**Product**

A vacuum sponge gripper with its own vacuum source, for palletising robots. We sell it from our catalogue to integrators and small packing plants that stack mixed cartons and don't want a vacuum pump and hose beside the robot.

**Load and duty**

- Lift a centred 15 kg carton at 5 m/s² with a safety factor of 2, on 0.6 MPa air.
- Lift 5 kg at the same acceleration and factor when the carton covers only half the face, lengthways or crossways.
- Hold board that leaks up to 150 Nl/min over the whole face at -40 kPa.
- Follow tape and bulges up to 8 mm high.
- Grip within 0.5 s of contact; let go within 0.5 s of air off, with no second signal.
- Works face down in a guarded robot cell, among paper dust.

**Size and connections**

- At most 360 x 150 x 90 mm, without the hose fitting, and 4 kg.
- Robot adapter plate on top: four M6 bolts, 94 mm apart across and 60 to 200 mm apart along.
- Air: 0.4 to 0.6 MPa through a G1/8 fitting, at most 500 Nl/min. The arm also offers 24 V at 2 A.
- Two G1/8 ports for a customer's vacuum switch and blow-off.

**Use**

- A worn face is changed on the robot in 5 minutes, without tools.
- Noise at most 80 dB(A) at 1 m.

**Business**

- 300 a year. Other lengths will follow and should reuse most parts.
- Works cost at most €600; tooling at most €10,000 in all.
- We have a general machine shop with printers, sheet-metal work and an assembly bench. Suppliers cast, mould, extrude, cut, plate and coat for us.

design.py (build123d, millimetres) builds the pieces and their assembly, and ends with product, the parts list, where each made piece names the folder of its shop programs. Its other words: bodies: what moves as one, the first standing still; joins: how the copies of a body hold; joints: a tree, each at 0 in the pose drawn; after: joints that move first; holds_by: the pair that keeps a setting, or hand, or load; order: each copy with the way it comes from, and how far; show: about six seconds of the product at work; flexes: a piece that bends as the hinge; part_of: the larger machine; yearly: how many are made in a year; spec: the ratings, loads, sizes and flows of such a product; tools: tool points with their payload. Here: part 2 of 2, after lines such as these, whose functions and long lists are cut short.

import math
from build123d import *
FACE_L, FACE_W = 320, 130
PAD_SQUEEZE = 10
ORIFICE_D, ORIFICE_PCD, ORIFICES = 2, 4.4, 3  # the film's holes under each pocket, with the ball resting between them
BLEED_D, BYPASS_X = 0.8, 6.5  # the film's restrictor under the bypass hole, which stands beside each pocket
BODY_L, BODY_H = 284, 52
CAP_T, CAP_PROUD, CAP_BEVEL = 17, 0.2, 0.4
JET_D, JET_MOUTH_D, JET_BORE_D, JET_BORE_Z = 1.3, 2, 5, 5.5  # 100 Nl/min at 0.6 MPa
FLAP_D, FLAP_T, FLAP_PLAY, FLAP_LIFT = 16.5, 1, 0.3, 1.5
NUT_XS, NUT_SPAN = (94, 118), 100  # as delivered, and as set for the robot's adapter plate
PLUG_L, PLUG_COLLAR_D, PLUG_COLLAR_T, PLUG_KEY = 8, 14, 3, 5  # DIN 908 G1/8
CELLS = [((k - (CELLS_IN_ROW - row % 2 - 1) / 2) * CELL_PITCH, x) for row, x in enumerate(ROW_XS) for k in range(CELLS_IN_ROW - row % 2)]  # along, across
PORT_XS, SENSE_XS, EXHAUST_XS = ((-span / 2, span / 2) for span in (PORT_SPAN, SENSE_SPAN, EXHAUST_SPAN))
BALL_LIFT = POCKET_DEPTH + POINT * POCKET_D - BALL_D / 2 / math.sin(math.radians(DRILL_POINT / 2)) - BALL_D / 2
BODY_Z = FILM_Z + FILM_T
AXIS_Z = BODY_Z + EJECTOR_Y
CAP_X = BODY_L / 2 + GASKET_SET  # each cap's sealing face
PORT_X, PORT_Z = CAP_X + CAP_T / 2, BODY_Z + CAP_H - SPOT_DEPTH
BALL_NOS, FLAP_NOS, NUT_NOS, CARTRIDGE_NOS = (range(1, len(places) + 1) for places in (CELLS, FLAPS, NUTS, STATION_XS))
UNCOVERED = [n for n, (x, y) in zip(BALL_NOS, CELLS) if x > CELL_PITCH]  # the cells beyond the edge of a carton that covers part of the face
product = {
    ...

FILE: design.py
    "show": [
        {"move": {f"nut {n}": -NUT_SPAN / 2 - NUT_XS[0] if n % 2 else NUT_SPAN / 2 - NUT_XS[1] for n in NUT_NOS}, "seconds": 1.5},  # the nuts are set for the robot's adapter plate
        {"move": {"foam squeeze": PAD_SQUEEZE / 2}, "seconds": 0.8},  # the face meets the load
        {"move": {**{f"flap {n}": FLAP_LIFT for n in FLAP_NOS}, **{f"ball {n}": BALL_LIFT for n in UNCOVERED}}, "seconds": 0.8},  # air on: all stages draw, open cells shut
        {"move": {**{f"flap {n}": 0 for n in FLAP_NOS}, "foam squeeze": PAD_SQUEEZE}, "seconds": 1.2},  # the vacuum deepens and draws the load up
        {"move": {**{f"ball {n}": 0 for n in UNCOVERED}, "foam squeeze": 0}, "seconds": 1.2},  # air off: the load is let go
    ],
    "spec": {
        "size": [FACE_L, FACE_W, BODY_Z + BODY_H + PLUG_COLLAR_T],
        "grams": 2800,
        "mates": [["Supply cap-1", "G1/8"], ["Slot nut-1", "M6"]],
        "loads": [{"in": "Rear housing-1", "bar": 6}, {"in": "Feed tube-1", "bar": 6}, {"in": "Body-1", "bar": 0.8}],  # the body's is a vacuum, which presses from outside
        "flows": [
            {"of": "air", "bar": 6, "in": [PORT_X, 0, BODY_Z + BODY_H - 2], "out": [CAP_X + CAP_T - 2, EXHAUST_XS[0], AXIS_Z], "bore": JET_D},  # supply to exhaust
            # Suction past an open ball, and through the bleed of a shut one: a vacuum draws these flows, no pressure drives them
            *[{"of": "air", "bar": 0.7, "in": [*CELLS[0], 2], "out": [CAP_X + CAP_T - 2, EXHAUST_XS[1], AXIS_Z], "open": {"ball 1": lift}, "bore": bore}
              for lift, bore in ((0, ORIFICE_D), (BALL_LIFT, BLEED_D))],
        ],
    },
}
